**Background**

Teaching and analytical laboratories titrate with a glass burette held upright beside the rod of a retort stand. They need a single burette clamp: one that fixes to the rod and holds one burette. The user often has the burette in one hand while working the clamp with the other.

**Goals**

- Hold filled burettes of 25, 50 and 100 mL, 12 to 18 mm across and up to 2.5 N in weight. A dry tube must not slip under a 5 N pull along its length.
- Keep the burette parallel to the rod within 1°.
- Let one hand open and release the grip, with no more than 10 N from any finger.
- Take the burette from the front and leave its whole scale readable from there.
- Fix by hand to rods of 10 to 16 mm (most are 12 to 12.7 mm), and carry 25 N along the rod.
- Survive a strong hand: 1 N m on anything turned, 60 N on anything pressed.

**Constraints**

- Stored, it fits a drawer bay of 170 × 130 × 65 mm, with 130 mm along the burette.
- Mass up to 170 g, so that a light stand stays steady.
- Splashes of dilute acid and alkali, wiping with water or 70% ethanol, 5 to 40 °C.
- Whatever touches the glass must be soft, and renewable without tools.
- 30,000 a year, at a factory cost of about €5.
- The maker produces small laboratory metalware. One person assembles the clamp at a bench with hand tools; there is no assembly press.

## Design

**What the glass and the hand ask for**

The burette weighs only 2.5 N, so holding it up is easy. Holding it parallel is harder: 1° is 0.9 mm over a 50 mm grip and 1.8 mm over 105 mm. I therefore grip the tube near both ends of the 130 mm allowed. Two fixed posts stand 105 mm apart, and with their 12.2 mm seats the clamp is 117 mm high.

The heavy loads come from the hand. With a greased M6 screw, 1 N m gives about 1000 / (0.12 × 6) = 1,400 N of thrust. That load sizes the rod fixing.

**Squeezing to open**

A screwed jaw would hold the tube, but it takes turning while the other hand supports the glass, and its force depends on the user. Sprung jaws set their own force. Two levers each carry a moving post, which presses the tube against the fixed posts from the other side.

Finger tabs beyond the pivot, on the rod's side, would put the fingers among the rod and the knob. I put them on the same side as the posts, 74 mm from the pivot against 55 mm for the posts. Squeezing the tabs together swings the posts away from the fixed ones. The posts stand beside the tube and the levers run behind it, so the front stays clear.

Each lever swings 33°. The opening between the sleeves is then over 22 mm, enough for an 18 mm tube. Shut, about 2 mm remains.

**One pivot and one spring**

Two pivots would need two studs and two bearings. For the cost aim I use one pivot, with the hubs one behind the other and a torsion spring between them that loads both levers equally. The rear hub is a cup round the coil and the front hub is its roof. All this sits behind the plate, in depth that the rod hook needs anyway.

The spring has six coils of 1.9 mm wire at 19.2 mm mean diameter, which gives 5.85 N mm per degree. It is wound 28° at assembly and loses 5 to 8° by leaning on its arbor.

- On a 12 mm tube: 5.85 × (28 − 7 + 26) = 275 N mm, or 6.7 N at each post.
- Fully open: 5.85 × (28 − 5 + 66) = 520 N mm, or 7.0 N at each tab. With 10% for friction it is 7.7 N.

At rest each lever's seat leans on the end of the plate's arm, which keeps the preload. At 33° a lug meets the inside of the plate's rim, so the spring can't be overwound.

A cast stud needs draft: 1° a side over 12 mm makes it 0.4 mm thinner at the end, too much for a bearing. A steel bush with a straight 10.93 mm journal goes over it, in 11 mm bores. An M4 screw clamps the bush to the stud's end, so the screw can be tight while the hubs keep 0.45 mm of end play.

**A hook that finds the rod's middle**

A separate bosshead would add a part and a second joint that can lean. The body has its own hook, with a V for the rod and an M6 thumbscrew opposite. The V is square, with flanks of 35° and 55°. On the shallow flank a 16 mm rod touches 4.6 mm above the apex; in an even V it would be 5.7 mm. The lip can be lower, and the way in is about 18 mm. Rods of 10 to 16 mm seat within 0.5 mm of the screw's axis.

The hook is 24 mm wide and about 8 mm thick at its root. The thrust acts 12.5 mm from the middle of that section: 1,400 × 12.5 / 240 mm³, plus the direct pull, is about 80 MPa.

**Aluminium, cast to shape**

In bent steel sheet, the pegs and the pivot stud would be added pieces. Glass-filled nylon would creep under the screw's standing thrust. Zinc casts well, but the three castings weigh about 115 g in aluminium and would reach 280 g in zinc. Aluminium A380, die-cast, gives pegs, stud, boss and hook in one shot, and 30,000 a year carries the dies.

- **Body:** a 6.5 mm deep plate, hollow behind, with 2.5 mm walls and a rib, but solid over the hook. Two side slides form the hook's throat. Their 3° draft would leave a crown on which the rod could rock, so the V has stock and is shaved straight. The stud and boss are drilled and tapped.
- **Levers:** no undercuts, so the die simply opens and shuts. The hubs are faced and the bores reamed.
- **Finish:** powder coat on all three, with bearing faces and threads left bare.
- **Sleeves:** moulded EPDM, stretched over 6 mm pegs. The fixed pair is waisted to set the tube's distance from the plate. The moving pair is plain, so that it doesn't argue with the waists.
- **Spring:** coiled from stainless 301 wire.
- **Shank and bush:** cold-headed steel, nickel plated. The shank's thread is rolled.
- **Knob:** ABS, moulded round the shank's head, which saves a joining step.

The M4 × 10 pivot screw is bought.

**Assembly at the bench**

1. Stand the greased bush on its flange. Add the left lever, the slack spring and the right lever.
2. Pinch the tabs to wind the spring, and push the bush onto the body's stud.
3. Drive the pivot screw with thread locker.
4. Push on the four sleeves.
5. Run in the thumbscrew.

**Check against the brief**

- **Burettes of 12 to 18 mm:** met; the jaws open to over 22 mm.
- **5 N pull:** to be tested. The 12 mm tube is the worst. After friction its four contacts carry about 24 N in all, so it needs a friction coefficient of 0.21; dry rubber on glass should give about 0.5.
- **Parallel within 1°:** to be tested.
- **10 N a finger:** met by calculation, at 7.7 N.
- **One hand:** to be tested with small hands, since the tabs start about 105 mm apart.
- **Front loading and clear scale:** met.
- **Rods of 10 to 16 mm:** met. With the knob on its boss, the screw's tip is 3.5 mm past the face of a 10 mm rod.
- **25 N along the rod:** met against slipping, by calculation, provided that the knob can pass its torque to the shank (see the next point). At 0.6 N m the V's flanks carry about 1,150 N, which holds 115 N at a friction of 0.1. The tilt is to be tested, since a load at the burette hangs about 95 mm to the side of the rod.
- **1 N m on the knob:** not yet met. The hook's fillets are estimated at 130 MPa, against a yield of about 160. The shank's head is drawn round and smooth, so only the ABS's shrinkage turns it; it needs a knurl or flats, which aren't in the model yet.
- **60 N on a tab:** not yet met. The blade sees about 60 MPa, but the skin of its tight inside corners is estimated to reach yield. Their 1.4 mm radius must grow, and the stress be worked out again, before release.
- **Drawer bay:** met, at 147 × 117 × 54 mm with the jaws shut and the knob run in.
- **Mass:** met, at 147 g.
- **Splashes and wiping:** to be tested. The bare bearing faces rely on grease.
- **5 to 40 °C:** met; ABS softens only near 100 °C, and the 0.07 mm between bore and bush changes by about 0.004 mm.
- **Soft, renewable grips:** met; the sleeves pull off.
- **Hand tools only:** met.
- **€5:** not costed. The single pivot and spring, the features cast in one piece and the moulded-on knob serve it.

One trade-off remains. Sliding a gripped 14 mm burette takes about 16 N unless the user eases the tabs.

design.py (build123d, millimetres) builds the pieces and their assembly, and ends with product, the parts list, where each made piece names the folder of its shop programs. Its other words: bodies: what moves as one, the first standing still; joins: how the copies of a body hold; joints: a tree, each at 0 in the pose drawn; stops: copies that meet at the end of a range; springs: their two ends; order: each copy with the way it comes from, and how far; show: about six seconds of the product at work; stands: false if it is held, hung or bolted down; mounted: what a wall, door or bench holds; comes_out: pulls right out; carries: the load of its use; yearly: how many are made in a year; spec: the ratings, loads, sizes and flows of such a product.

FILE: design.py
"""Single burette clamp: a die-cast Y plate with a rod hook, and two sprung levers with rubber-sleeved posts."""
from math import asin, atan2, cos, degrees, hypot, pi, radians, sin, tan

from build123d import *


DRAFT, CORE_DRAFT, ROOT_R = 2, 4, 0.8  # castings: outside faces, inside faces, inside corners

# Body: z = 0 on the front face, y = 0 through the fixed posts
FIXED_X = 52.5
ARM_R, ARM_SLOPE, FLANK_R = 5.8, 25, 36
NOTCH_Y, NOTCH_R = 1.6, 12
STEM_W, STEM_Y, STEM_R = 32, 104, 5.5
RIM_H, EDGE_R = 6.5, 1.8
WINDOW_W, WINDOW_H = 54, 4.7  # the rim is shallower where the levers pass under it
WALL, RIB_W, RIB_Y, PAD_Y = 2.5, 2, 29, 66  # hollow back, solid over the hook
FIXED_SEAT_D, FIXED_SEAT_H = 12.2, 0.7
PEG_D, PEG_H = 6, 13
SCREW_Y, SCREW_D, SCREW_PITCH = 82, 6, 1  # M6
BOSS_D, BOSS_H, BOSS_MOUTH = 12, 2, 7.5
# Hook, for the usual stand rod (rod 12: 12 to 12.7) and any from 8 to 17
HOOK_W, HOOK_H, HOOK_ROOT_Y, HOOK_R, HOOK_TIP_R = 24, 35, 98.7, 10, 2.5  # the root is solid, for the screw's thrust
HOOK_BACK = [(98.2, -23.5), (88.5, -HOOK_H), (77, -HOOK_H), (68, -31.5)]
VEE_Y, VEE_Z, LIP_Z, THROAT_Y, LEAD_IN = 83.5, -30, -23.8, 90.3, 35
LIP_SLOPE, ROOT_SLOPE, THROAT_R = 35, 55, 2.8  # a square V; down its steep flank the screw drives a thin rod to the middle
THROAT_DRAFT, PAD_DRAFT, VEE_STOCK = 3, 1, 1.1  # for the slides; the V is cast with stock and shaved straight

# Pivot: both levers turn on a greased steel bush, which is screwed onto a cast stud
PIVOT_Y, PLAY = 15.5, 0.15  # play at each of the three thrust faces, which stay bare
STUD_D, STUD_L, STUD_DRAFT, THRUST_D, THRUST_H = 8.5, 12, 1, 15, 3.1
BORE_D, BORE_MOUTH, JOURNAL_D = 11, 11.8, 10.93
SOCKET_D, BUSH_GAP, BUSH_WEB, BUSH_HOLE, FLANGE_T, BUSH_EDGE = 8.6, 0.6, 2, 4.5, 1.5, 0.3
PIVOT_SCREW_D, PIVOT_SCREW_L, PIVOT_HOLE_L = 4, 10, 12  # M4

# Levers: the right one's outline, about the pivot, with z = 0 on the blade's back
BLADE_T, TAB_H, PARTING_Z, LEVER_EDGE_R, LEVER_CORNER_R = 3.5, 6.5, 1.5, 1, 1.4
POST = (48.3, -27)
SEAT_D = 12.3  # rests against the fixed post's seat when the jaw is shut
SEAT_POCKET_D, SEAT_POCKET_H = 7, 3.5
CORNER, SCALLOP_END = (23.3, -27.1), (42.8, -43.5)
TAB = [(43, -47.3), (55, -58.8), (57.2, -56.5), (48, -47.8)]
BACK_EDGE = [(49, -21.7), (25.8, -18.3)]
RAMP_Y = (-33.5, -36.5)
CUP_D, CUP_H, CUP_RIM, CUP_EDGE_R = 26.8, 12.6, 2.5, 3  # the left lever's hub, which houses the spring
CUP_FLOOR, CUP_CORNER_R, CUP_BOSS_H = 1.8, 4, 1.4
HEEL = [(26.5, 0.5), (13, CUP_D / 2), (4, CUP_D / 2)]
ROOF_D, ROOF_T, ROOF_WING = 20.8, 2.3, [(15.2, -4.3), (12.4, 12.2), (5, 12.2)]  # the right lever's hub, over the spring
ARBOR_D, ARBOR_Z = 15.9, -4.3  # each hub carries half of the spring's arbor, and they meet at this height
ROOM_D, ROOM_DRAFT = 22, 2.5  # round the coil
HAUNCH_Y, HAUNCH_Z = 7, 2.5  # where the top coil has fallen away, the roof comes down into the blade
RISER_ANGLES, RISER_R = (103, 232), 3.5  # between these the cup's wall rises to the blade
WEB_ANGLE, WEB_L, WEB_H, WEB_T = 219, 28, 8.5, 3
LUG_ARM, LUG_L, LUG_T = 19.5, 5, 3  # the open stop
SWING = 33  # opens the jaws to 23 mm

# Torsion spring
WIRE_D, COIL_R, COILS, COIL_PITCH, COIL_Z = 1.9, 9.6, 6, 1.95, 2.2
LEG_L, LEG_CHAMFER = 10, 0.3
PRELOAD, WIRE_MODULUS = 28, 193000
LEAN_SHUT, LEAN_OPEN = 8, 5  # degrees that the coil gives up by leaning on its arbor; drawn centred

# Sleeves
WAISTED_D, WAIST_D, WAISTED_H, WAISTED_BAND = 11, 9.3, 16, 2.5
PLAIN_D, PLAIN_TOP_D, PLAIN_H = 10.2, 9.5, 17
SLEEVE_CONE = 2
SLEEVE_BORE = PEG_D - 0.8  # as moulded, before it is stretched on

# Thumbscrew: z = 0 at the foot of the knob
KNOB_Z, KNOB_D, KNOB_H, KNOB_RIM_H, KNOB_LIP = 4.5, 22.5, 12.5, 6, 1.2
NECK_D, NECK_FOOT_D, NECK_FOOT_H = 13, 10.5, 1.5
DISH_D, DISH_H, DISH_DOME = 15, 1.5, 0.5
FLUTES, FLUTE_D, FLUTE_DEPTH = 30, 2.4, 0.6
KNOB_POCKET_D, KNOB_POCKET_H = 17, 2.5
SHANK_L, HEAD_Z, HEAD_D, HEAD_H = 23.5, 5, 8, 3.5
THREAD_END, LAND_Z, RECESS_D, RECESS_H = -0.6, 0.4, 8.2, 1.8  # the knob's mould shuts on a plain land, inside the foot

# Places that follow from the sizes
ROOF_TOP, HUB_END = BLADE_T + ROOF_T, -CUP_H - CUP_BOSS_H
LEVER_Z = -THRUST_H - PLAY - ROOF_TOP
STUD_END, FLANGE_Z = -THRUST_H - STUD_L, LEVER_Z + HUB_END - PLAY
BUSH_L, SOCKET_Z = -THRUST_H - BUSH_GAP - FLANGE_Z, STUD_END - FLANGE_Z  # from the flange's thrust face
COIL_END = COIL_Z - COILS * COIL_PITCH
SPRING_RATE = radians(WIRE_MODULUS * pi * WIRE_D ** 4 / 64 / (2 * pi * COIL_R * COILS + 2 * LEG_L / 3))  # N mm a degree
EDGE_SLOPE = degrees(atan2(NOTCH_Y, FIXED_X) + asin(ARM_R / hypot(NOTCH_Y, FIXED_X)))
RIM_REACH = (PIVOT_Y - NOTCH_Y) * cos(radians(EDGE_SLOPE)) - WALL - (RIM_H + LEVER_Z + BLADE_T) * tan(radians(CORE_DRAFT))
LUG_ANGLE = SWING - EDGE_SLOPE
TURNS_IN = (KNOB_Z - BOSS_H) / SCREW_PITCH  # until the knob meets the boss
TURNS_OUT = (SHANK_L - KNOB_Z + BOSS_H) / SCREW_PITCH + 1  # until the screw is off its thread


def polar(r, angle, centre=(0, 0)):
    return centre[0] + r * cos(radians(angle)), centre[1] + r * sin(radians(angle))


def slab(outline, height, draft=DRAFT, edge=0):
    """An outline raised from z = 0 with draft, its far edge rounded; a negative height points down."""
    with BuildPart() as part:
        with BuildSketch():
            add(outline)
        extrude(amount=abs(height), taper=draft)
        if edge:
            fillet(part.faces().sort_by(Axis.Z)[-1].edges(), edge)
    return part.part if height > 0 else part.part.mirror(Plane.XY)


def pin(d, height, draft=DRAFT, edge=0.5):
    return slab(Face(Wire.make_circle(d / 2)), height, draft, edge)


def patch(*corners):
    return Face(Wire.make_polygon(corners))


def circles(builder, d, z):
    """The round edges of diameter d at height z."""
    rounds = builder.edges().filter_by(GeomType.CIRCLE)
    return rounds.filter_by(lambda edge: abs(2 * edge.radius - d) < 0.01 and abs(edge.arc_center.Z - z) < 0.01)


def level(builder, z, near, far):
    """The edges at height z whose middles lie between near and far from the z axis."""
    flat = builder.edges().filter_by(lambda edge: all(abs((edge @ spot).Z - z) < 0.01 for spot in (0, 0.5, 1)))
    return flat.filter_by(lambda edge: near < hypot((edge @ 0.5).X, (edge @ 0.5).Y) < far)


def plate_outline():
    front, rear = polar(ARM_R, -90 - EDGE_SLOPE, (FIXED_X, 0)), polar(ARM_R, 90 - ARM_SLOPE, (FIXED_X, 0))
    flank = (STEM_W / 2, rear[1] + (rear[0] - STEM_W / 2) * tan(radians(ARM_SLOPE)))
    with BuildSketch() as outline:
        with BuildLine():
            Line((0, NOTCH_Y), front)
            ThreePointArc(front, (FIXED_X + ARM_R, 0), rear)
            FilletPolyline(rear, flank, (STEM_W / 2, STEM_Y), radius=FLANK_R)
            mirror(about=Plane.YZ)
            Line((STEM_W / 2, STEM_Y), (-STEM_W / 2, STEM_Y))
        make_face()
        fillet(outline.vertices().group_by(Axis.Y)[-1], STEM_R)
        fillet(outline.vertices().filter_by_position(Axis.X, -1, 1), NOTCH_R)
    return outline.sketch


def plate():
    """The Y plate with its two post seats, before its back is hollowed."""
    with BuildPart() as part:
        with Locations((0, 0, -RIM_H)):
            add(slab(plate_outline(), RIM_H, edge=EDGE_R))
            with GridLocations(2 * FIXED_X, 0, 2, 1):
                add(pin(FIXED_SEAT_D, RIM_H + FIXED_SEAT_H, edge=0.3))
    return part.part


def hollow():
    """The pocket in the plate's back, less the rib along the stem."""
    with BuildSketch() as pocket:
        add(plate_outline())
        offset(amount=-WALL)
        split(bisect_by=Plane.XZ.offset(WALL - PAD_Y))
        with Locations((0, PAD_Y)):
            SlotCenterToCenter(2 * (PAD_Y - RIB_Y), RIB_W, rotation=90, mode=Mode.SUBTRACT)
        fillet(pocket.vertices().group_by(Axis.Y)[-1], 2)
    return Pos(Z=-RIM_H) * slab(pocket.sketch, RIM_H - WALL, CORE_DRAFT, ROOT_R)


def hook():
    """The hook's outside, before the throat is cut."""
    with BuildPart() as part:
        with BuildSketch(Plane.YZ) as side:
            Polygon((PAD_Y + 1, -RIM_H), *HOOK_BACK[::-1], (HOOK_ROOT_Y, -RIM_H), align=None)
            fillet(side.vertices().filter_by_position(Axis.X, HOOK_BACK[2][0], HOOK_BACK[0][0]), HOOK_R)
            fillet(side.vertices().sort_by_distance(HOOK_BACK[-1])[0], HOOK_TIP_R)
        extrude(amount=HOOK_W, both=True)
        with Locations((0, SCREW_Y, -RIM_H)):
            add(slab(Face.make_rect(HOOK_W, 2 * HOOK_W), -HOOK_H, 1.5), mode=Mode.INTERSECT)
        cheeks = part.faces().sort_by(Axis.X)
        fillet((cheeks[0].edges() + cheeks[-1].edges()).filter_by(lambda edge: edge.center().Z < -RIM_H - 1), 1)
    return part.part


def vee(lip_z, root_y, stock=0):
    """Lip, apex and root of the rod's seat, as (y, z)."""
    apex = VEE_Z + stock
    return [(VEE_Y - (lip_z - apex) / tan(radians(LIP_SLOPE)), lip_z), (VEE_Y, apex),
            (root_y, apex + (root_y - VEE_Y) * tan(radians(ROOT_SLOPE)))]


def throat(reach):
    """The room for the rod as cast, from the middle of the hook out to x = reach."""
    with BuildPart() as part:
        for x in (0, reach):
            flare, pad = x * tan(radians(THROAT_DRAFT)), x * tan(radians(PAD_DRAFT)) - RIM_H
            mouth, (lip, apex, root) = PAD_Y - 1 - flare, vee(LIP_Z - flare, THROAT_Y + flare, VEE_STOCK - flare)
            with BuildSketch(Plane.YZ.offset(x)) as section:
                Polygon((mouth, pad), (mouth, lip[1] - (lip[0] - mouth) * tan(radians(LEAD_IN))), lip, apex, root, (root[0], pad), align=None)
                fillet(section.vertices().filter_by_position(Axis.X, PAD_Y, STEM_Y), THROAT_R)
        loft(ruled=True)
    return part.part


def shaved_section():
    """The section to which the V is shaved, straight through the hook."""
    lip, apex, root = vee(LIP_Z + 2, THROAT_Y - 0.1)
    with BuildSketch(Plane.YZ) as section:
        Polygon(lip, apex, root, (root[0], -RIM_H - 2), (lip[0], -RIM_H - 2), align=None)
        fillet(section.vertices(), THROAT_R)
    return section.sketch


def body_casting():
    """The body before it is shaved and drilled."""
    with BuildPart() as body:
        add(plate())
        add(hollow(), mode=Mode.SUBTRACT)
        with Locations((0, 0, -RIM_H)):  # window for the levers
            add(slab(Face.make_rect(WINDOW_W, PIVOT_Y), RIM_H - WINDOW_H, CORE_DRAFT), mode=Mode.SUBTRACT)
        add(hook())
        fillet(body.edges().filter_by(lambda edge: abs(edge.center().Z + RIM_H) < 0.01 and abs(edge.center().X) < HOOK_W / 2 + 0.01
                                      and PAD_Y < edge.center().Y < HOOK_ROOT_Y + 1), ROOT_R)
        side = throat(STEM_W / 2 + 1)
        add([side, side.mirror(Plane.YZ)], mode=Mode.SUBTRACT)
        with Locations((-FIXED_X, 0, FIXED_SEAT_H), (FIXED_X, 0, FIXED_SEAT_H)):
            add(pin(PEG_D, PEG_H, edge=1))
        with Locations((0, SCREW_Y)):
            add(pin(BOSS_D, BOSS_H, 10, 0.7))
        with Locations((0, PIVOT_Y, -WALL)):
            add(pin(THRUST_D, WALL - THRUST_H, CORE_DRAFT, 0))
        with Locations((0, PIVOT_Y, -THRUST_H)):
            add(pin(STUD_D, -STUD_L, STUD_DRAFT))
        fillet(circles(body, PEG_D, FIXED_SEAT_H) + circles(body, BOSS_D, 0), ROOT_R)
        fillet(circles(body, THRUST_D, -WALL) + circles(body, STUD_D, -THRUST_H), 0.5)
    return body.part


def make_body():
    with BuildPart() as body:
        add(body_casting())
        extrude(shaved_section(), amount=HOOK_W, both=True, mode=Mode.SUBTRACT)
        with Locations(Location((0, PIVOT_Y, STUD_END), (180, 0, 0))):
            Hole(PIVOT_SCREW_D / 2, PIVOT_HOLE_L)
        with Locations((0, SCREW_Y, BOSS_H)):
            CounterSinkHole(SCREW_D / 2, BOSS_MOUTH / 2, BOSS_H + RIM_H + 1, 90)
    return body.part


def lever_arm():
    """Blade, finger tab, post and stop lug of the right lever; the left one mirrors them."""
    with BuildSketch() as outline:
        with BuildLine():
            edge = Polyline(SCALLOP_END, *TAB, (TAB[-1][0], POST[1]), *BACK_EDGE, *HEEL, (0, 0), CORNER)
            TangentArc(SCALLOP_END, CORNER, tangent=-(edge % 0))
        make_face()
        fillet(outline.vertices().sort_by_distance(SCALLOP_END)[1:], LEVER_CORNER_R)
    with BuildPart() as arm:
        with Locations((0, 0, PARTING_Z)):
            add(slab(outline.sketch, TAB_H - PARTING_Z))
        with BuildSketch(Plane.YZ) as step:  # the blade lies lower than the tab
            Polygon((TAB[1][1], TAB_H), (RAMP_Y[1], TAB_H), (RAMP_Y[0], BLADE_T), (CUP_D, BLADE_T),
                    (CUP_D, 2 * TAB_H), (TAB[1][1], 2 * TAB_H), align=None)
            fillet(step.vertices().filter_by_position(Axis.X, *RAMP_Y[::-1]), 2)
        extrude(amount=2 * POST[0], mode=Mode.SUBTRACT)
        top = arm.faces().filter_by(lambda face: face.normal_at().Z > 0.5).edges()
        fillet(top.filter_by(lambda edge: top.count(edge) == 1), LEVER_EDGE_R)
        with Locations((0, 0, PARTING_Z)):
            add(slab(outline.sketch, -PARTING_Z, edge=LEVER_EDGE_R))
            with Locations(POST):
                add([pin(SEAT_D, h, edge=LEVER_EDGE_R) for h in (TAB_H - PARTING_Z, -PARTING_Z)])
        with Locations(POST):
            add(pin(SEAT_POCKET_D, SEAT_POCKET_H, 6, 1), mode=Mode.SUBTRACT)
        with Locations((*POST, TAB_H)):
            add(pin(PEG_D, PEG_H, edge=1))
        fillet(circles(arm, PEG_D, TAB_H), ROOT_R)
        with BuildSketch(mode=Mode.PRIVATE) as lug, Locations((LUG_ARM, LUG_T / 2 - RIM_REACH)):
            RectangleRounded(LUG_L, LUG_T, 0.6)
        with Locations(Location((0, 0, BLADE_T), LUG_ANGLE)):  # lies flat on the plate's rim when the jaw is open
            add(slab(lug.sketch, ROOF_T, CORE_DRAFT, 0.3))
    return arm.part


def spring_room(leg_depth):
    """The mouth of the room for the coil, with a square corner whose far wall takes the leg."""
    flare = leg_depth * tan(radians(ROOM_DRAFT))
    with BuildSketch() as room:
        Rectangle(LEG_L + 1 + flare, COIL_R + WIRE_D / 2 + flare, align=Align.MIN)
        fillet(room.vertices().group_by(Axis.X)[-1].sort_by(Axis.Y)[-1], 1.5)
        Circle(ROOM_D / 2 + flare)
    return room.sketch


def lead_in(z):
    """The cast chamfer at the back of a lever's bore, by which it goes onto the bush."""
    return Pos(Z=z) * pin(BORE_MOUTH, 1, 45, 0)


def reamed(casting, top):
    """A lever with its bore, chamfered at the hub's faced top."""
    with BuildPart() as lever:
        add(casting)
        with Locations((0, 0, top)):
            CounterSinkHole(BORE_D / 2, BORE_MOUTH / 2, CUP_H, 90)
    return lever.part


def right_room():
    """The spring's room under the right lever's roof."""
    with BuildPart() as room:
        add(slab(spring_room(COIL_Z), BLADE_T, ROOM_DRAFT))
        with Locations((CUP_D / 2, HAUNCH_Y - CUP_D / 2, BLADE_T + 1)):
            add(slab(Face.make_rect(CUP_D, CUP_D), HAUNCH_Z - BLADE_T - 1, CORE_DRAFT), mode=Mode.SUBTRACT)
    return room.part


def right_casting():
    """The right lever without its bore."""
    with BuildSketch() as roof:
        Circle(ROOF_D / 2)
        add(patch((0, 0), polar(ROOF_D / 2 - 0.3, LUG_ANGLE - 90), *ROOF_WING))
        fillet(roof.vertices(), LEVER_CORNER_R)
    with BuildPart() as lever:
        add(lever_arm())
        with Locations((0, 0, HAUNCH_Z)):
            add(slab(roof.sketch, ROOF_TOP - HAUNCH_Z, edge=0.5))
        add(right_room(), mode=Mode.SUBTRACT)
        with Locations((0, 0, BLADE_T)):
            add(pin(ARBOR_D, ARBOR_Z - BLADE_T, edge=0.3))
        fillet(circles(lever, ARBOR_D, BLADE_T), ROOT_R)
        fillet(level(lever, HAUNCH_Z, ARBOR_D / 2 - 0.1, ARBOR_D / 2 + 0.1) + level(lever, HAUNCH_Z, ROOM_D / 2 - 0.1, ROOM_D / 2 + 1), 0.6)
        add(lead_in(ARBOR_Z), mode=Mode.SUBTRACT)
    return lever.part


def make_right_lever():
    return reamed(right_casting(), ROOF_TOP)


def cup():
    """The outside of the left lever's hub, up to the parting; its square corner houses the spring's leg."""
    with BuildSketch() as outline:
        with BuildLine():
            ThreePointArc((-CUP_D / 2, 0), (0, -CUP_D / 2), (0, CUP_D / 2))
            FilletPolyline((0, CUP_D / 2), (-CUP_D / 2, CUP_D / 2), (-CUP_D / 2, 0), radius=CUP_CORNER_R)
        make_face()
    return Pos(Z=PARTING_Z) * slab(outline.sketch, -PARTING_Z - CUP_H, edge=CUP_EDGE_R)


def rim_relief(reach):
    """Lowers the cup's rim where it passes under the other lever."""
    start, end = RISER_ANGLES
    sector = patch((0, 0), *[polar(reach, angle) for angle in (end, 300, 0, 70, start)])
    return Pos(Z=PARTING_Z) * slab(sector, -PARTING_Z - CUP_RIM, CORE_DRAFT, RISER_R)


def left_casting(stock=0):
    """The left lever without its bore; stock lies on the arbor's end."""
    floor = CUP_FLOOR - CUP_H
    with BuildPart() as lever:
        add(cup())
        add(rim_relief(CUP_D), mode=Mode.SUBTRACT)
        add(lever_arm().mirror(Plane.YZ))
        for z, end, half in ((PARTING_Z, WEB_L, WEB_T / 2 + 0.4), (-WEB_H, CUP_D / 2, WEB_T / 2)):  # web behind the blade
            with BuildSketch(Plane.XY.offset(z).rotated((0, 0, WEB_ANGLE))):
                Polygon((ARBOR_D / 2, -half), (end, -half), (end, half), (ARBOR_D / 2, half), align=None)
        loft()
        fillet(level(lever, 0, CUP_D / 2 - 0.5, CUP_D / 2), ROOT_R)
        with Locations((0, 0, TAB_H)):
            add(slab(spring_room(TAB_H - COIL_END), floor - TAB_H, ROOM_DRAFT, ROOT_R).mirror(Plane.YZ), mode=Mode.SUBTRACT)
        with Locations((0, 0, floor)):
            add(pin(ARBOR_D, ARBOR_Z - PLAY - floor + stock, edge=0))
        with Locations((0, 0, -CUP_H)):  # lengthens the bearing
            add(pin(ARBOR_D, -CUP_BOSS_H, CORE_DRAFT))
        fillet(circles(lever, ARBOR_D, floor) + circles(lever, ARBOR_D, -CUP_H), ROOT_R)
        add(lead_in(HUB_END), mode=Mode.SUBTRACT)
    return lever.part


def make_left_lever():
    return reamed(left_casting(), ARBOR_Z - PLAY)


def make_spring():
    """A left-hand coil with two straight legs; z = 0 at the one nearest the plate."""
    with BuildPart() as turn:
        with BuildLine():
            Helix(COIL_PITCH, COIL_PITCH, COIL_R, center=(0, 0, -COIL_PITCH), lefthand=True)
        with BuildSketch(Plane.XZ), Locations((COIL_R, -COIL_PITCH)):
            Circle(WIRE_D / 2)
        sweep(is_frenet=True)
    with BuildPart() as spring:
        with Locations(*[(0, 0, -count * COIL_PITCH) for count in range(COILS)]):
            add(turn.part)
        extrude(spring.faces().filter_by(GeomType.PLANE), amount=LEG_L)
        chamfer(spring.faces().filter_by(GeomType.PLANE).edges(), LEG_CHAMFER)
    return spring.part


def bush_section(hole):
    """Half of the bush as (r, z), with z = 0 on the flange's thrust face: a socket for the stud, a web, and a well for the screw's head."""
    r, flange, socket, edge = JOURNAL_D / 2, THRUST_D / 2, SOCKET_D / 2, BUSH_EDGE
    web, taper = SOCKET_Z - BUSH_WEB, tan(radians(STUD_DRAFT))
    return [(hole / 2, web), (socket - (web + FLANGE_T) * taper, web), (socket, -FLANGE_T),
            (flange - edge, -FLANGE_T), (flange, edge - FLANGE_T), (flange, -edge), (flange - edge, 0), (r + edge, 0), (r, edge),
            (r, BUSH_L - 2 * edge), (r - edge, BUSH_L), (socket, BUSH_L), (socket - (BUSH_L - SOCKET_Z) * taper, SOCKET_Z), (hole / 2, SOCKET_Z)]


def make_pivot_bush():
    with BuildPart() as bush:
        with BuildSketch(Plane.XZ):
            Polygon(*bush_section(BUSH_HOLE), align=None)
        revolve(axis=Axis.Z)
    return bush.part


def bored(blank):
    """A sleeve with its blind bore, which stretches over the peg."""
    with BuildPart() as sleeve:
        add(blank)
        add(pin(SLEEVE_BORE, PEG_H + 1, edge=1), mode=Mode.SUBTRACT)
        fillet(circles(sleeve, SLEEVE_BORE, 0), ROOT_R)
    return sleeve.part


def make_waisted_sleeve():
    r = WAISTED_D / 2
    with BuildPart() as sleeve:
        with BuildSketch(Plane.XZ) as half:
            with BuildLine():
                Polyline((r, WAISTED_H - WAISTED_BAND), (r, WAISTED_H), (0, WAISTED_H + SLEEVE_CONE), (0, 0), (r, 0), (r, WAISTED_BAND))
                ThreePointArc((r, WAISTED_BAND), (WAIST_D / 2, WAISTED_H / 2), (r, WAISTED_H - WAISTED_BAND))
            make_face()
            shoulders = half.vertices().group_by(Axis.X)[-1].sort_by(Axis.Y)
            fillet(shoulders[1:3], 4)
            fillet(shoulders[3], 0.5)
        revolve(axis=Axis.Z)
    return bored(sleeve.part)


def make_plain_sleeve():
    with BuildPart() as sleeve:
        with BuildSketch(Plane.XZ) as half:
            Polygon((0, 0), (PLAIN_D / 2, 0), (PLAIN_TOP_D / 2, PLAIN_H), (0, PLAIN_H + SLEEVE_CONE), align=None)
            fillet(half.vertices().sort_by(Axis.Y)[2], 0.5)
        revolve(axis=Axis.Z)
    return bored(sleeve.part)


def make_shank():
    with BuildPart() as shank:
        with BuildSketch(Plane.XZ) as half:
            r, point, top = SCREW_D / 2, SCREW_PITCH / 2, HEAD_Z + HEAD_H
            Polygon((0, -SHANK_L), (r - point, -SHANK_L), (r, point - SHANK_L), (r, HEAD_Z), (HEAD_D / 2, HEAD_Z),
                    (HEAD_D / 2, top), (0, top), align=None)
            fillet(half.vertices().group_by(Axis.X)[-1], 0.4)
        revolve(axis=Axis.Z)
    return shank.part


def knob_blank():
    """The knob before the shank's room is taken out."""
    r, under = KNOB_D / 2, KNOB_H - KNOB_RIM_H
    lean = tan(radians(DRAFT))
    with BuildPart() as knob:
        with BuildSketch(Plane.XZ) as half:
            with BuildLine():
                dish, pocket = (DISH_D / 2, KNOB_H - DISH_H), under + KNOB_POCKET_H
                Polyline((0, KNOB_H - DISH_H + DISH_DOME), (0, RECESS_H), (RECESS_D / 2 - RECESS_H * lean, RECESS_H),
                         (RECESS_D / 2, 0), (NECK_FOOT_D / 2, 0), (NECK_D / 2, NECK_FOOT_H),
                         (NECK_D / 2 + (pocket - NECK_FOOT_H) * lean, pocket), (KNOB_POCKET_D / 2, pocket),
                         (KNOB_POCKET_D / 2 + KNOB_POCKET_H * lean, under), (r - KNOB_RIM_H * lean, under),
                         (r, KNOB_H - KNOB_LIP), (r - KNOB_LIP, KNOB_H), dish)
                TangentArc((0, KNOB_H - DISH_H + DISH_DOME), dish, tangent=(1, 0))
            make_face()
            fillet(half.vertices().filter_by_position(Axis.X, 1, r - 0.1), 0.5)
        revolve(axis=Axis.Z)
        with Locations((0, 0, under)), PolarLocations(r + FLUTE_D / 2 - FLUTE_DEPTH, FLUTES):
            add(pin(FLUTE_D, KNOB_RIM_H - KNOB_LIP - 0.2, edge=0), mode=Mode.SUBTRACT)
    return knob.part


def make_knob():
    with BuildPart() as knob:
        add(knob_blank())
        add(make_shank(), mode=Mode.SUBTRACT)
    return knob.part


def make_pivot_screw():
    """ISO 7045 M4 x 10."""
    head_d, head_h = 8, 3.1
    with BuildPart() as screw:
        Cylinder(head_d / 2, head_h, align=(Align.CENTER, Align.CENTER, Align.MIN))
        fillet(screw.edges().sort_by(Axis.Z)[-1], 1.7)
        Cylinder(PIVOT_SCREW_D / 2, PIVOT_SCREW_L, align=(Align.CENTER, Align.CENTER, Align.MAX))
        with BuildSketch(Plane.XY.offset(head_h)):  # cross recess
            Rectangle(4.4, 1)
            Rectangle(1, 4.4)
        extrude(amount=-1.8, mode=Mode.SUBTRACT)
    return screw.part


FRONT = HOOK_H
PIVOT = (0, PIVOT_Y, FRONT + LEVER_Z)
KNOB = (0, SCREW_Y, FRONT + KNOB_Z)
SPRING = Location((0, PIVOT_Y, PIVOT[2] + COIL_Z), 90)


def on_lever(side, point, z):
    return side * point[0], PIVOT_Y + point[1], PIVOT[2] + z


if __name__ == "__main__":
    waisted_sleeve, plain_sleeve = make_waisted_sleeve(), make_plain_sleeve()
    assembly = Compound(children=[
        Location((0, 0, FRONT)) * make_body(),  # Body-1
        Location(PIVOT) * make_right_lever(),  # Right lever-1
        Location(PIVOT) * make_left_lever(),  # Left lever-1
        SPRING * make_spring(),  # Spring-1
        Location((0, PIVOT_Y, FRONT + FLANGE_Z)) * make_pivot_bush(),  # Pivot bush-1
        Location((0, PIVOT_Y, FRONT + STUD_END - BUSH_WEB), (180, 0, 0)) * make_pivot_screw(),  # Pivot screw-1
        Location((-FIXED_X, 0, FRONT + FIXED_SEAT_H)) * waisted_sleeve,  # Waisted sleeve-1
        Location((FIXED_X, 0, FRONT + FIXED_SEAT_H)) * waisted_sleeve,  # Waisted sleeve-2
        Location(on_lever(-1, POST, TAB_H)) * plain_sleeve,  # Plain sleeve-1
        Location(on_lever(1, POST, TAB_H)) * plain_sleeve,  # Plain sleeve-2
        Location(KNOB) * make_shank(),  # Shank-1
        Location(KNOB) * make_knob(),  # Knob-1
    ])

WHITE, BLUE, BLUE_RUBBER = "#ecece8 paint", "#1f5fa8 plastic", "#2458a6 rubber"
FINGER = (52.5, -52.2)  # middle of a tab's outer face
KNOB_RIM = (KNOB_D / 2, SCREW_Y, KNOB[2] + KNOB_H - KNOB_RIM_H / 2)
ROD_OPEN, ROD_TIGHT = -2880, -1130  # the knob's angle: clear of a 12 mm rod, and tight on it
GRIPPING = 15  # the levers' angle on a 14 mm burette
DRAG = 0.1  # friction in coil and pivot, as a part of the spring's force


def knob_act(act, curve, *also):
    return {"act": act, "joint": "knob", "from": curve[0][0], "to": curve[-1][0], "grip": "Knob-1", "at": KNOB_RIM, "hold": "Body-1",
            "by": [["Shank-1", "Body-1"], "grease", *also], "curve": curve, "source": "worked"}


def tab_act(verb, side, start, end, other):
    """One tab moves while the other stands at its angle; the spring is wound by both."""
    def force(angle):
        lean = LEAN_SHUT + (LEAN_OPEN - LEAN_SHUT) * (angle + other) / (2 * SWING)
        spring = SPRING_RATE * (PRELOAD - lean + angle + other) / hypot(*FINGER)
        return round(spring * (1 + DRAG if end > start else DRAG - 1), 1)

    return {"act": f"spring clamp: {verb} the {side.lower()} tab", "joint": f"{side.lower()} jaw", "from": start, "to": end,
            "grip": f"{side} lever-1", "at": on_lever(-1 if side == "Left" else 1, FINGER, TAB_H / 2), "hold": "Body-1",
            "by": ["Spring-1"], "curve": [[angle, force(angle)] for angle in (start, end)], "source": "worked"}


def burette_act(act, curve, by):
    return {"act": act, "mate": "burette 50 mL", "at": [0, -WAIST_D / 2 - 7, FRONT + FIXED_SEAT_H + WAISTED_H / 2], "hold": "Body-1",
            "by": [by], "curve": curve, "source": "worked"}


product = {
    "name": "Burette clamp",
    "yearly": 30000,
    "pieces": {
        "Body": {"folder": "body", "material": "aluminium A380", "finish": WHITE,
                 "threads": [{"male": False, "d": SCREW_D, "pitch": SCREW_PITCH, "from": [0, SCREW_Y, BOSS_H], "to": [0, SCREW_Y, -RIM_H]}]},
        "Right lever": {"folder": "right_lever", "material": "aluminium A380", "finish": WHITE},
        "Left lever": {"folder": "left_lever", "material": "aluminium A380", "finish": WHITE},
        "Spring": {"folder": "spring", "material": "stainless spring steel 301", "finish": "stainless steel"},
        "Waisted sleeve": {"folder": "waisted_sleeve", "material": "rubber EPDM", "finish": BLUE_RUBBER},
        "Plain sleeve": {"folder": "plain_sleeve", "material": "rubber EPDM", "finish": BLUE_RUBBER},
        "Shank": {"folder": "shank", "material": "cold-heading steel C10C", "finish": "nickel",
                  "threads": [{"male": True, "d": SCREW_D, "pitch": SCREW_PITCH, "from": [0, 0, -SHANK_L], "to": [0, 0, THREAD_END]}]},
        "Knob": {"folder": "knob", "material": "ABS", "finish": BLUE},
        "Pivot bush": {"folder": "pivot_bush", "material": "cold-heading steel C10C", "finish": "nickel"},
        "Pivot screw": {"bought": f"ISO7045 M{PIVOT_SCREW_D}x{PIVOT_SCREW_L}"},
    },
    "bodies": {
        "frame": ["Body-1"],
        "left lever": ["Left lever-1", "Plain sleeve-1"],
        "right lever": ["Right lever-1", "Plain sleeve-2"],
        "thumbscrew": ["Shank-1", "Knob-1"],
    },
    "joins": [
        # the sleeves are stretched over their pegs, and pull off for renewal
        ["Waisted sleeve-1", "Body-1", "press"], ["Waisted sleeve-2", "Body-1", "press"],
        ["Plain sleeve-1", "Left lever-1", "press"], ["Plain sleeve-2", "Right lever-1", "press"],
        ["Knob-1", "Shank-1", "overmould"],
        ["Pivot screw-1", "Body-1", "glue"],  # thread locker, since the levers turn on the bush that it clamps
    ],
    "joints": [
        {"name": "left jaw", "type": "hinge", "on": "frame", "moves": "left lever", "at": PIVOT, "axis": [0, 0, 1], "range": [0, SWING]},
        {"name": "right jaw", "type": "hinge", "on": "frame", "moves": "right lever", "at": PIVOT, "axis": [0, 0, -1], "range": [0, SWING]},
        {"name": "knob", "type": "screw", "on": "frame", "moves": "thumbscrew", "at": KNOB, "axis": [0, 0, -1], "pitch": SCREW_PITCH,
         "range": [-360 * TURNS_OUT, 360 * TURNS_IN], "comes_out": True},
    ],
    "stops": [{"joint": f"{side.lower()} jaw", "at": angle, "between": [f"{side} lever-1", "Body-1"]}
              for side in ("Left", "Right") for angle in (0, SWING)]
             + [{"joint": "knob", "at": 360 * TURNS_IN, "between": ["Knob-1", "Body-1"]}],
    "springs": [{"copy": "Spring-1", "from": ["right lever", on_lever(1, (LEG_L, COIL_R), COIL_Z)],
                 "to": ["left lever", on_lever(-1, (LEG_L, COIL_R), COIL_END)]}],
    "order": [
        {"put": ["Body-1"]},
        # the bush keeps the bores in line: the spring goes in slack, and pinching the tabs then winds it by PRELOAD
        {"group": "levers", "steps": [
            {"put": ["Pivot bush-1"]},
            {"put": ["Left lever-1"], "from": [0, 0, 1], "travel": 25},
            {"put": ["Spring-1"], "from": [0, 0, 1], "travel": 20},
            {"put": ["Right lever-1"], "from": [0, 0, 1], "travel": 15}]},
        {"put": ["@levers"], "from": [0, 0, -1], "travel": 30},
        {"put": ["Pivot screw-1"], "from": [0, 0, -1], "travel": 25},
        {"put": ["Waisted sleeve-1", "Waisted sleeve-2"], "from": [0, 0, 1], "travel": 20},
        {"put": ["Plain sleeve-1", "Plain sleeve-2"], "from": [0, 0, 1], "travel": 25},
        # the knob is moulded round the shank's head, not pushed on
        {"group": "thumbscrew", "steps": [{"put": ["Shank-1"]}, {"put": ["Knob-1"], "from": [0, 0, 1], "travel": 15}]},
        {"put": ["@thumbscrew"], "from": [0, 0, 1], "travel": 25},
    ],
    "show": [
        {"move": {"knob": -1080}, "seconds": 1.2},
        {"move": {"knob": 720}, "seconds": 1.5},
        {"move": {"left jaw": SWING, "right jaw": SWING}, "seconds": 1.3},
        {"move": {"left jaw": GRIPPING, "right jaw": GRIPPING}, "seconds": 1},
        {"move": {"left jaw": 0, "right jaw": 0, "knob": 0}, "seconds": 1},
    ],
    "stands": False,
    "mounted": ["Body-1"],  # it hangs by hook and screw on a stand rod, which isn't drawn
    "carries": [{"on": ["Waisted sleeve-1", "Waisted sleeve-2", "Plain sleeve-1", "Plain sleeve-2"],
                 "newtons": 2.5, "way": [-1, 0, 0]}],  # a full 100 mL burette; in use x is upright
    "spec": {
        "size": [117, 147, 54],
        "grams": 147,
        "mates": [["Body-1", "rod 12"]],  # the jaws close on a range of sizes
        "wetted": [],
        "meets": ["water", "ethanol"],
        "range_c": [5, 40],
        # a full pinch on the open tabs, a hand's full torque on the knob, and that torque's thrust through the rod into the hook
        "loads": [{"joint": "left jaw", "newtons": 60}, {"joint": "right jaw", "newtons": 60}, {"joint": "knob", "newton_metres": 1},
                  {"on": "Body-1", "newtons": 1370, "way": [0, 0, -1], "at": [0, VEE_Y, FRONT + VEE_Z]}],
        "acts": [
            knob_act("open the rod clamp", [[0, 6], [ROD_OPEN, 4]]),
            {"act": "hook the clamp on the stand rod", "mate": "rod 12", "grip": "Body-1", "at": [STEM_W / 2, PAD_Y - 15, FRONT - RIM_H / 2],
             "by": ["its weight"], "curve": [[0, 1.4], [25, 1.4]], "source": "worked"},
            knob_act("tighten on the stand rod", [[ROD_OPEN, 4], [ROD_TIGHT - 90, 4], [ROD_TIGHT, 600]], "stand rod in the hook"),
            tab_act("pinch", "Left", 0, SWING, 0),
            tab_act("pinch", "Right", 0, SWING, SWING),
            burette_act("lay the burette in the waists", [[0, 1.5], [20, 1.5]], "its weight"),
            tab_act("release", "Right", SWING, GRIPPING, SWING),
            tab_act("release", "Left", SWING, GRIPPING, GRIPPING),
            burette_act("slide the burette to height", [[0, 0], [0.5, 16], [50, 13]], "friction of rubber on glass"),
            burette_act("lift the burette out, tabs pinched", [[0, 1.5], [20, 1.5]], "its weight"),
            knob_act("loosen from the stand rod", [[ROD_TIGHT, 450], [ROD_TIGHT - 90, 4], [ROD_OPEN, 4]], "stand rod in the hook"),
        ],
    },
}
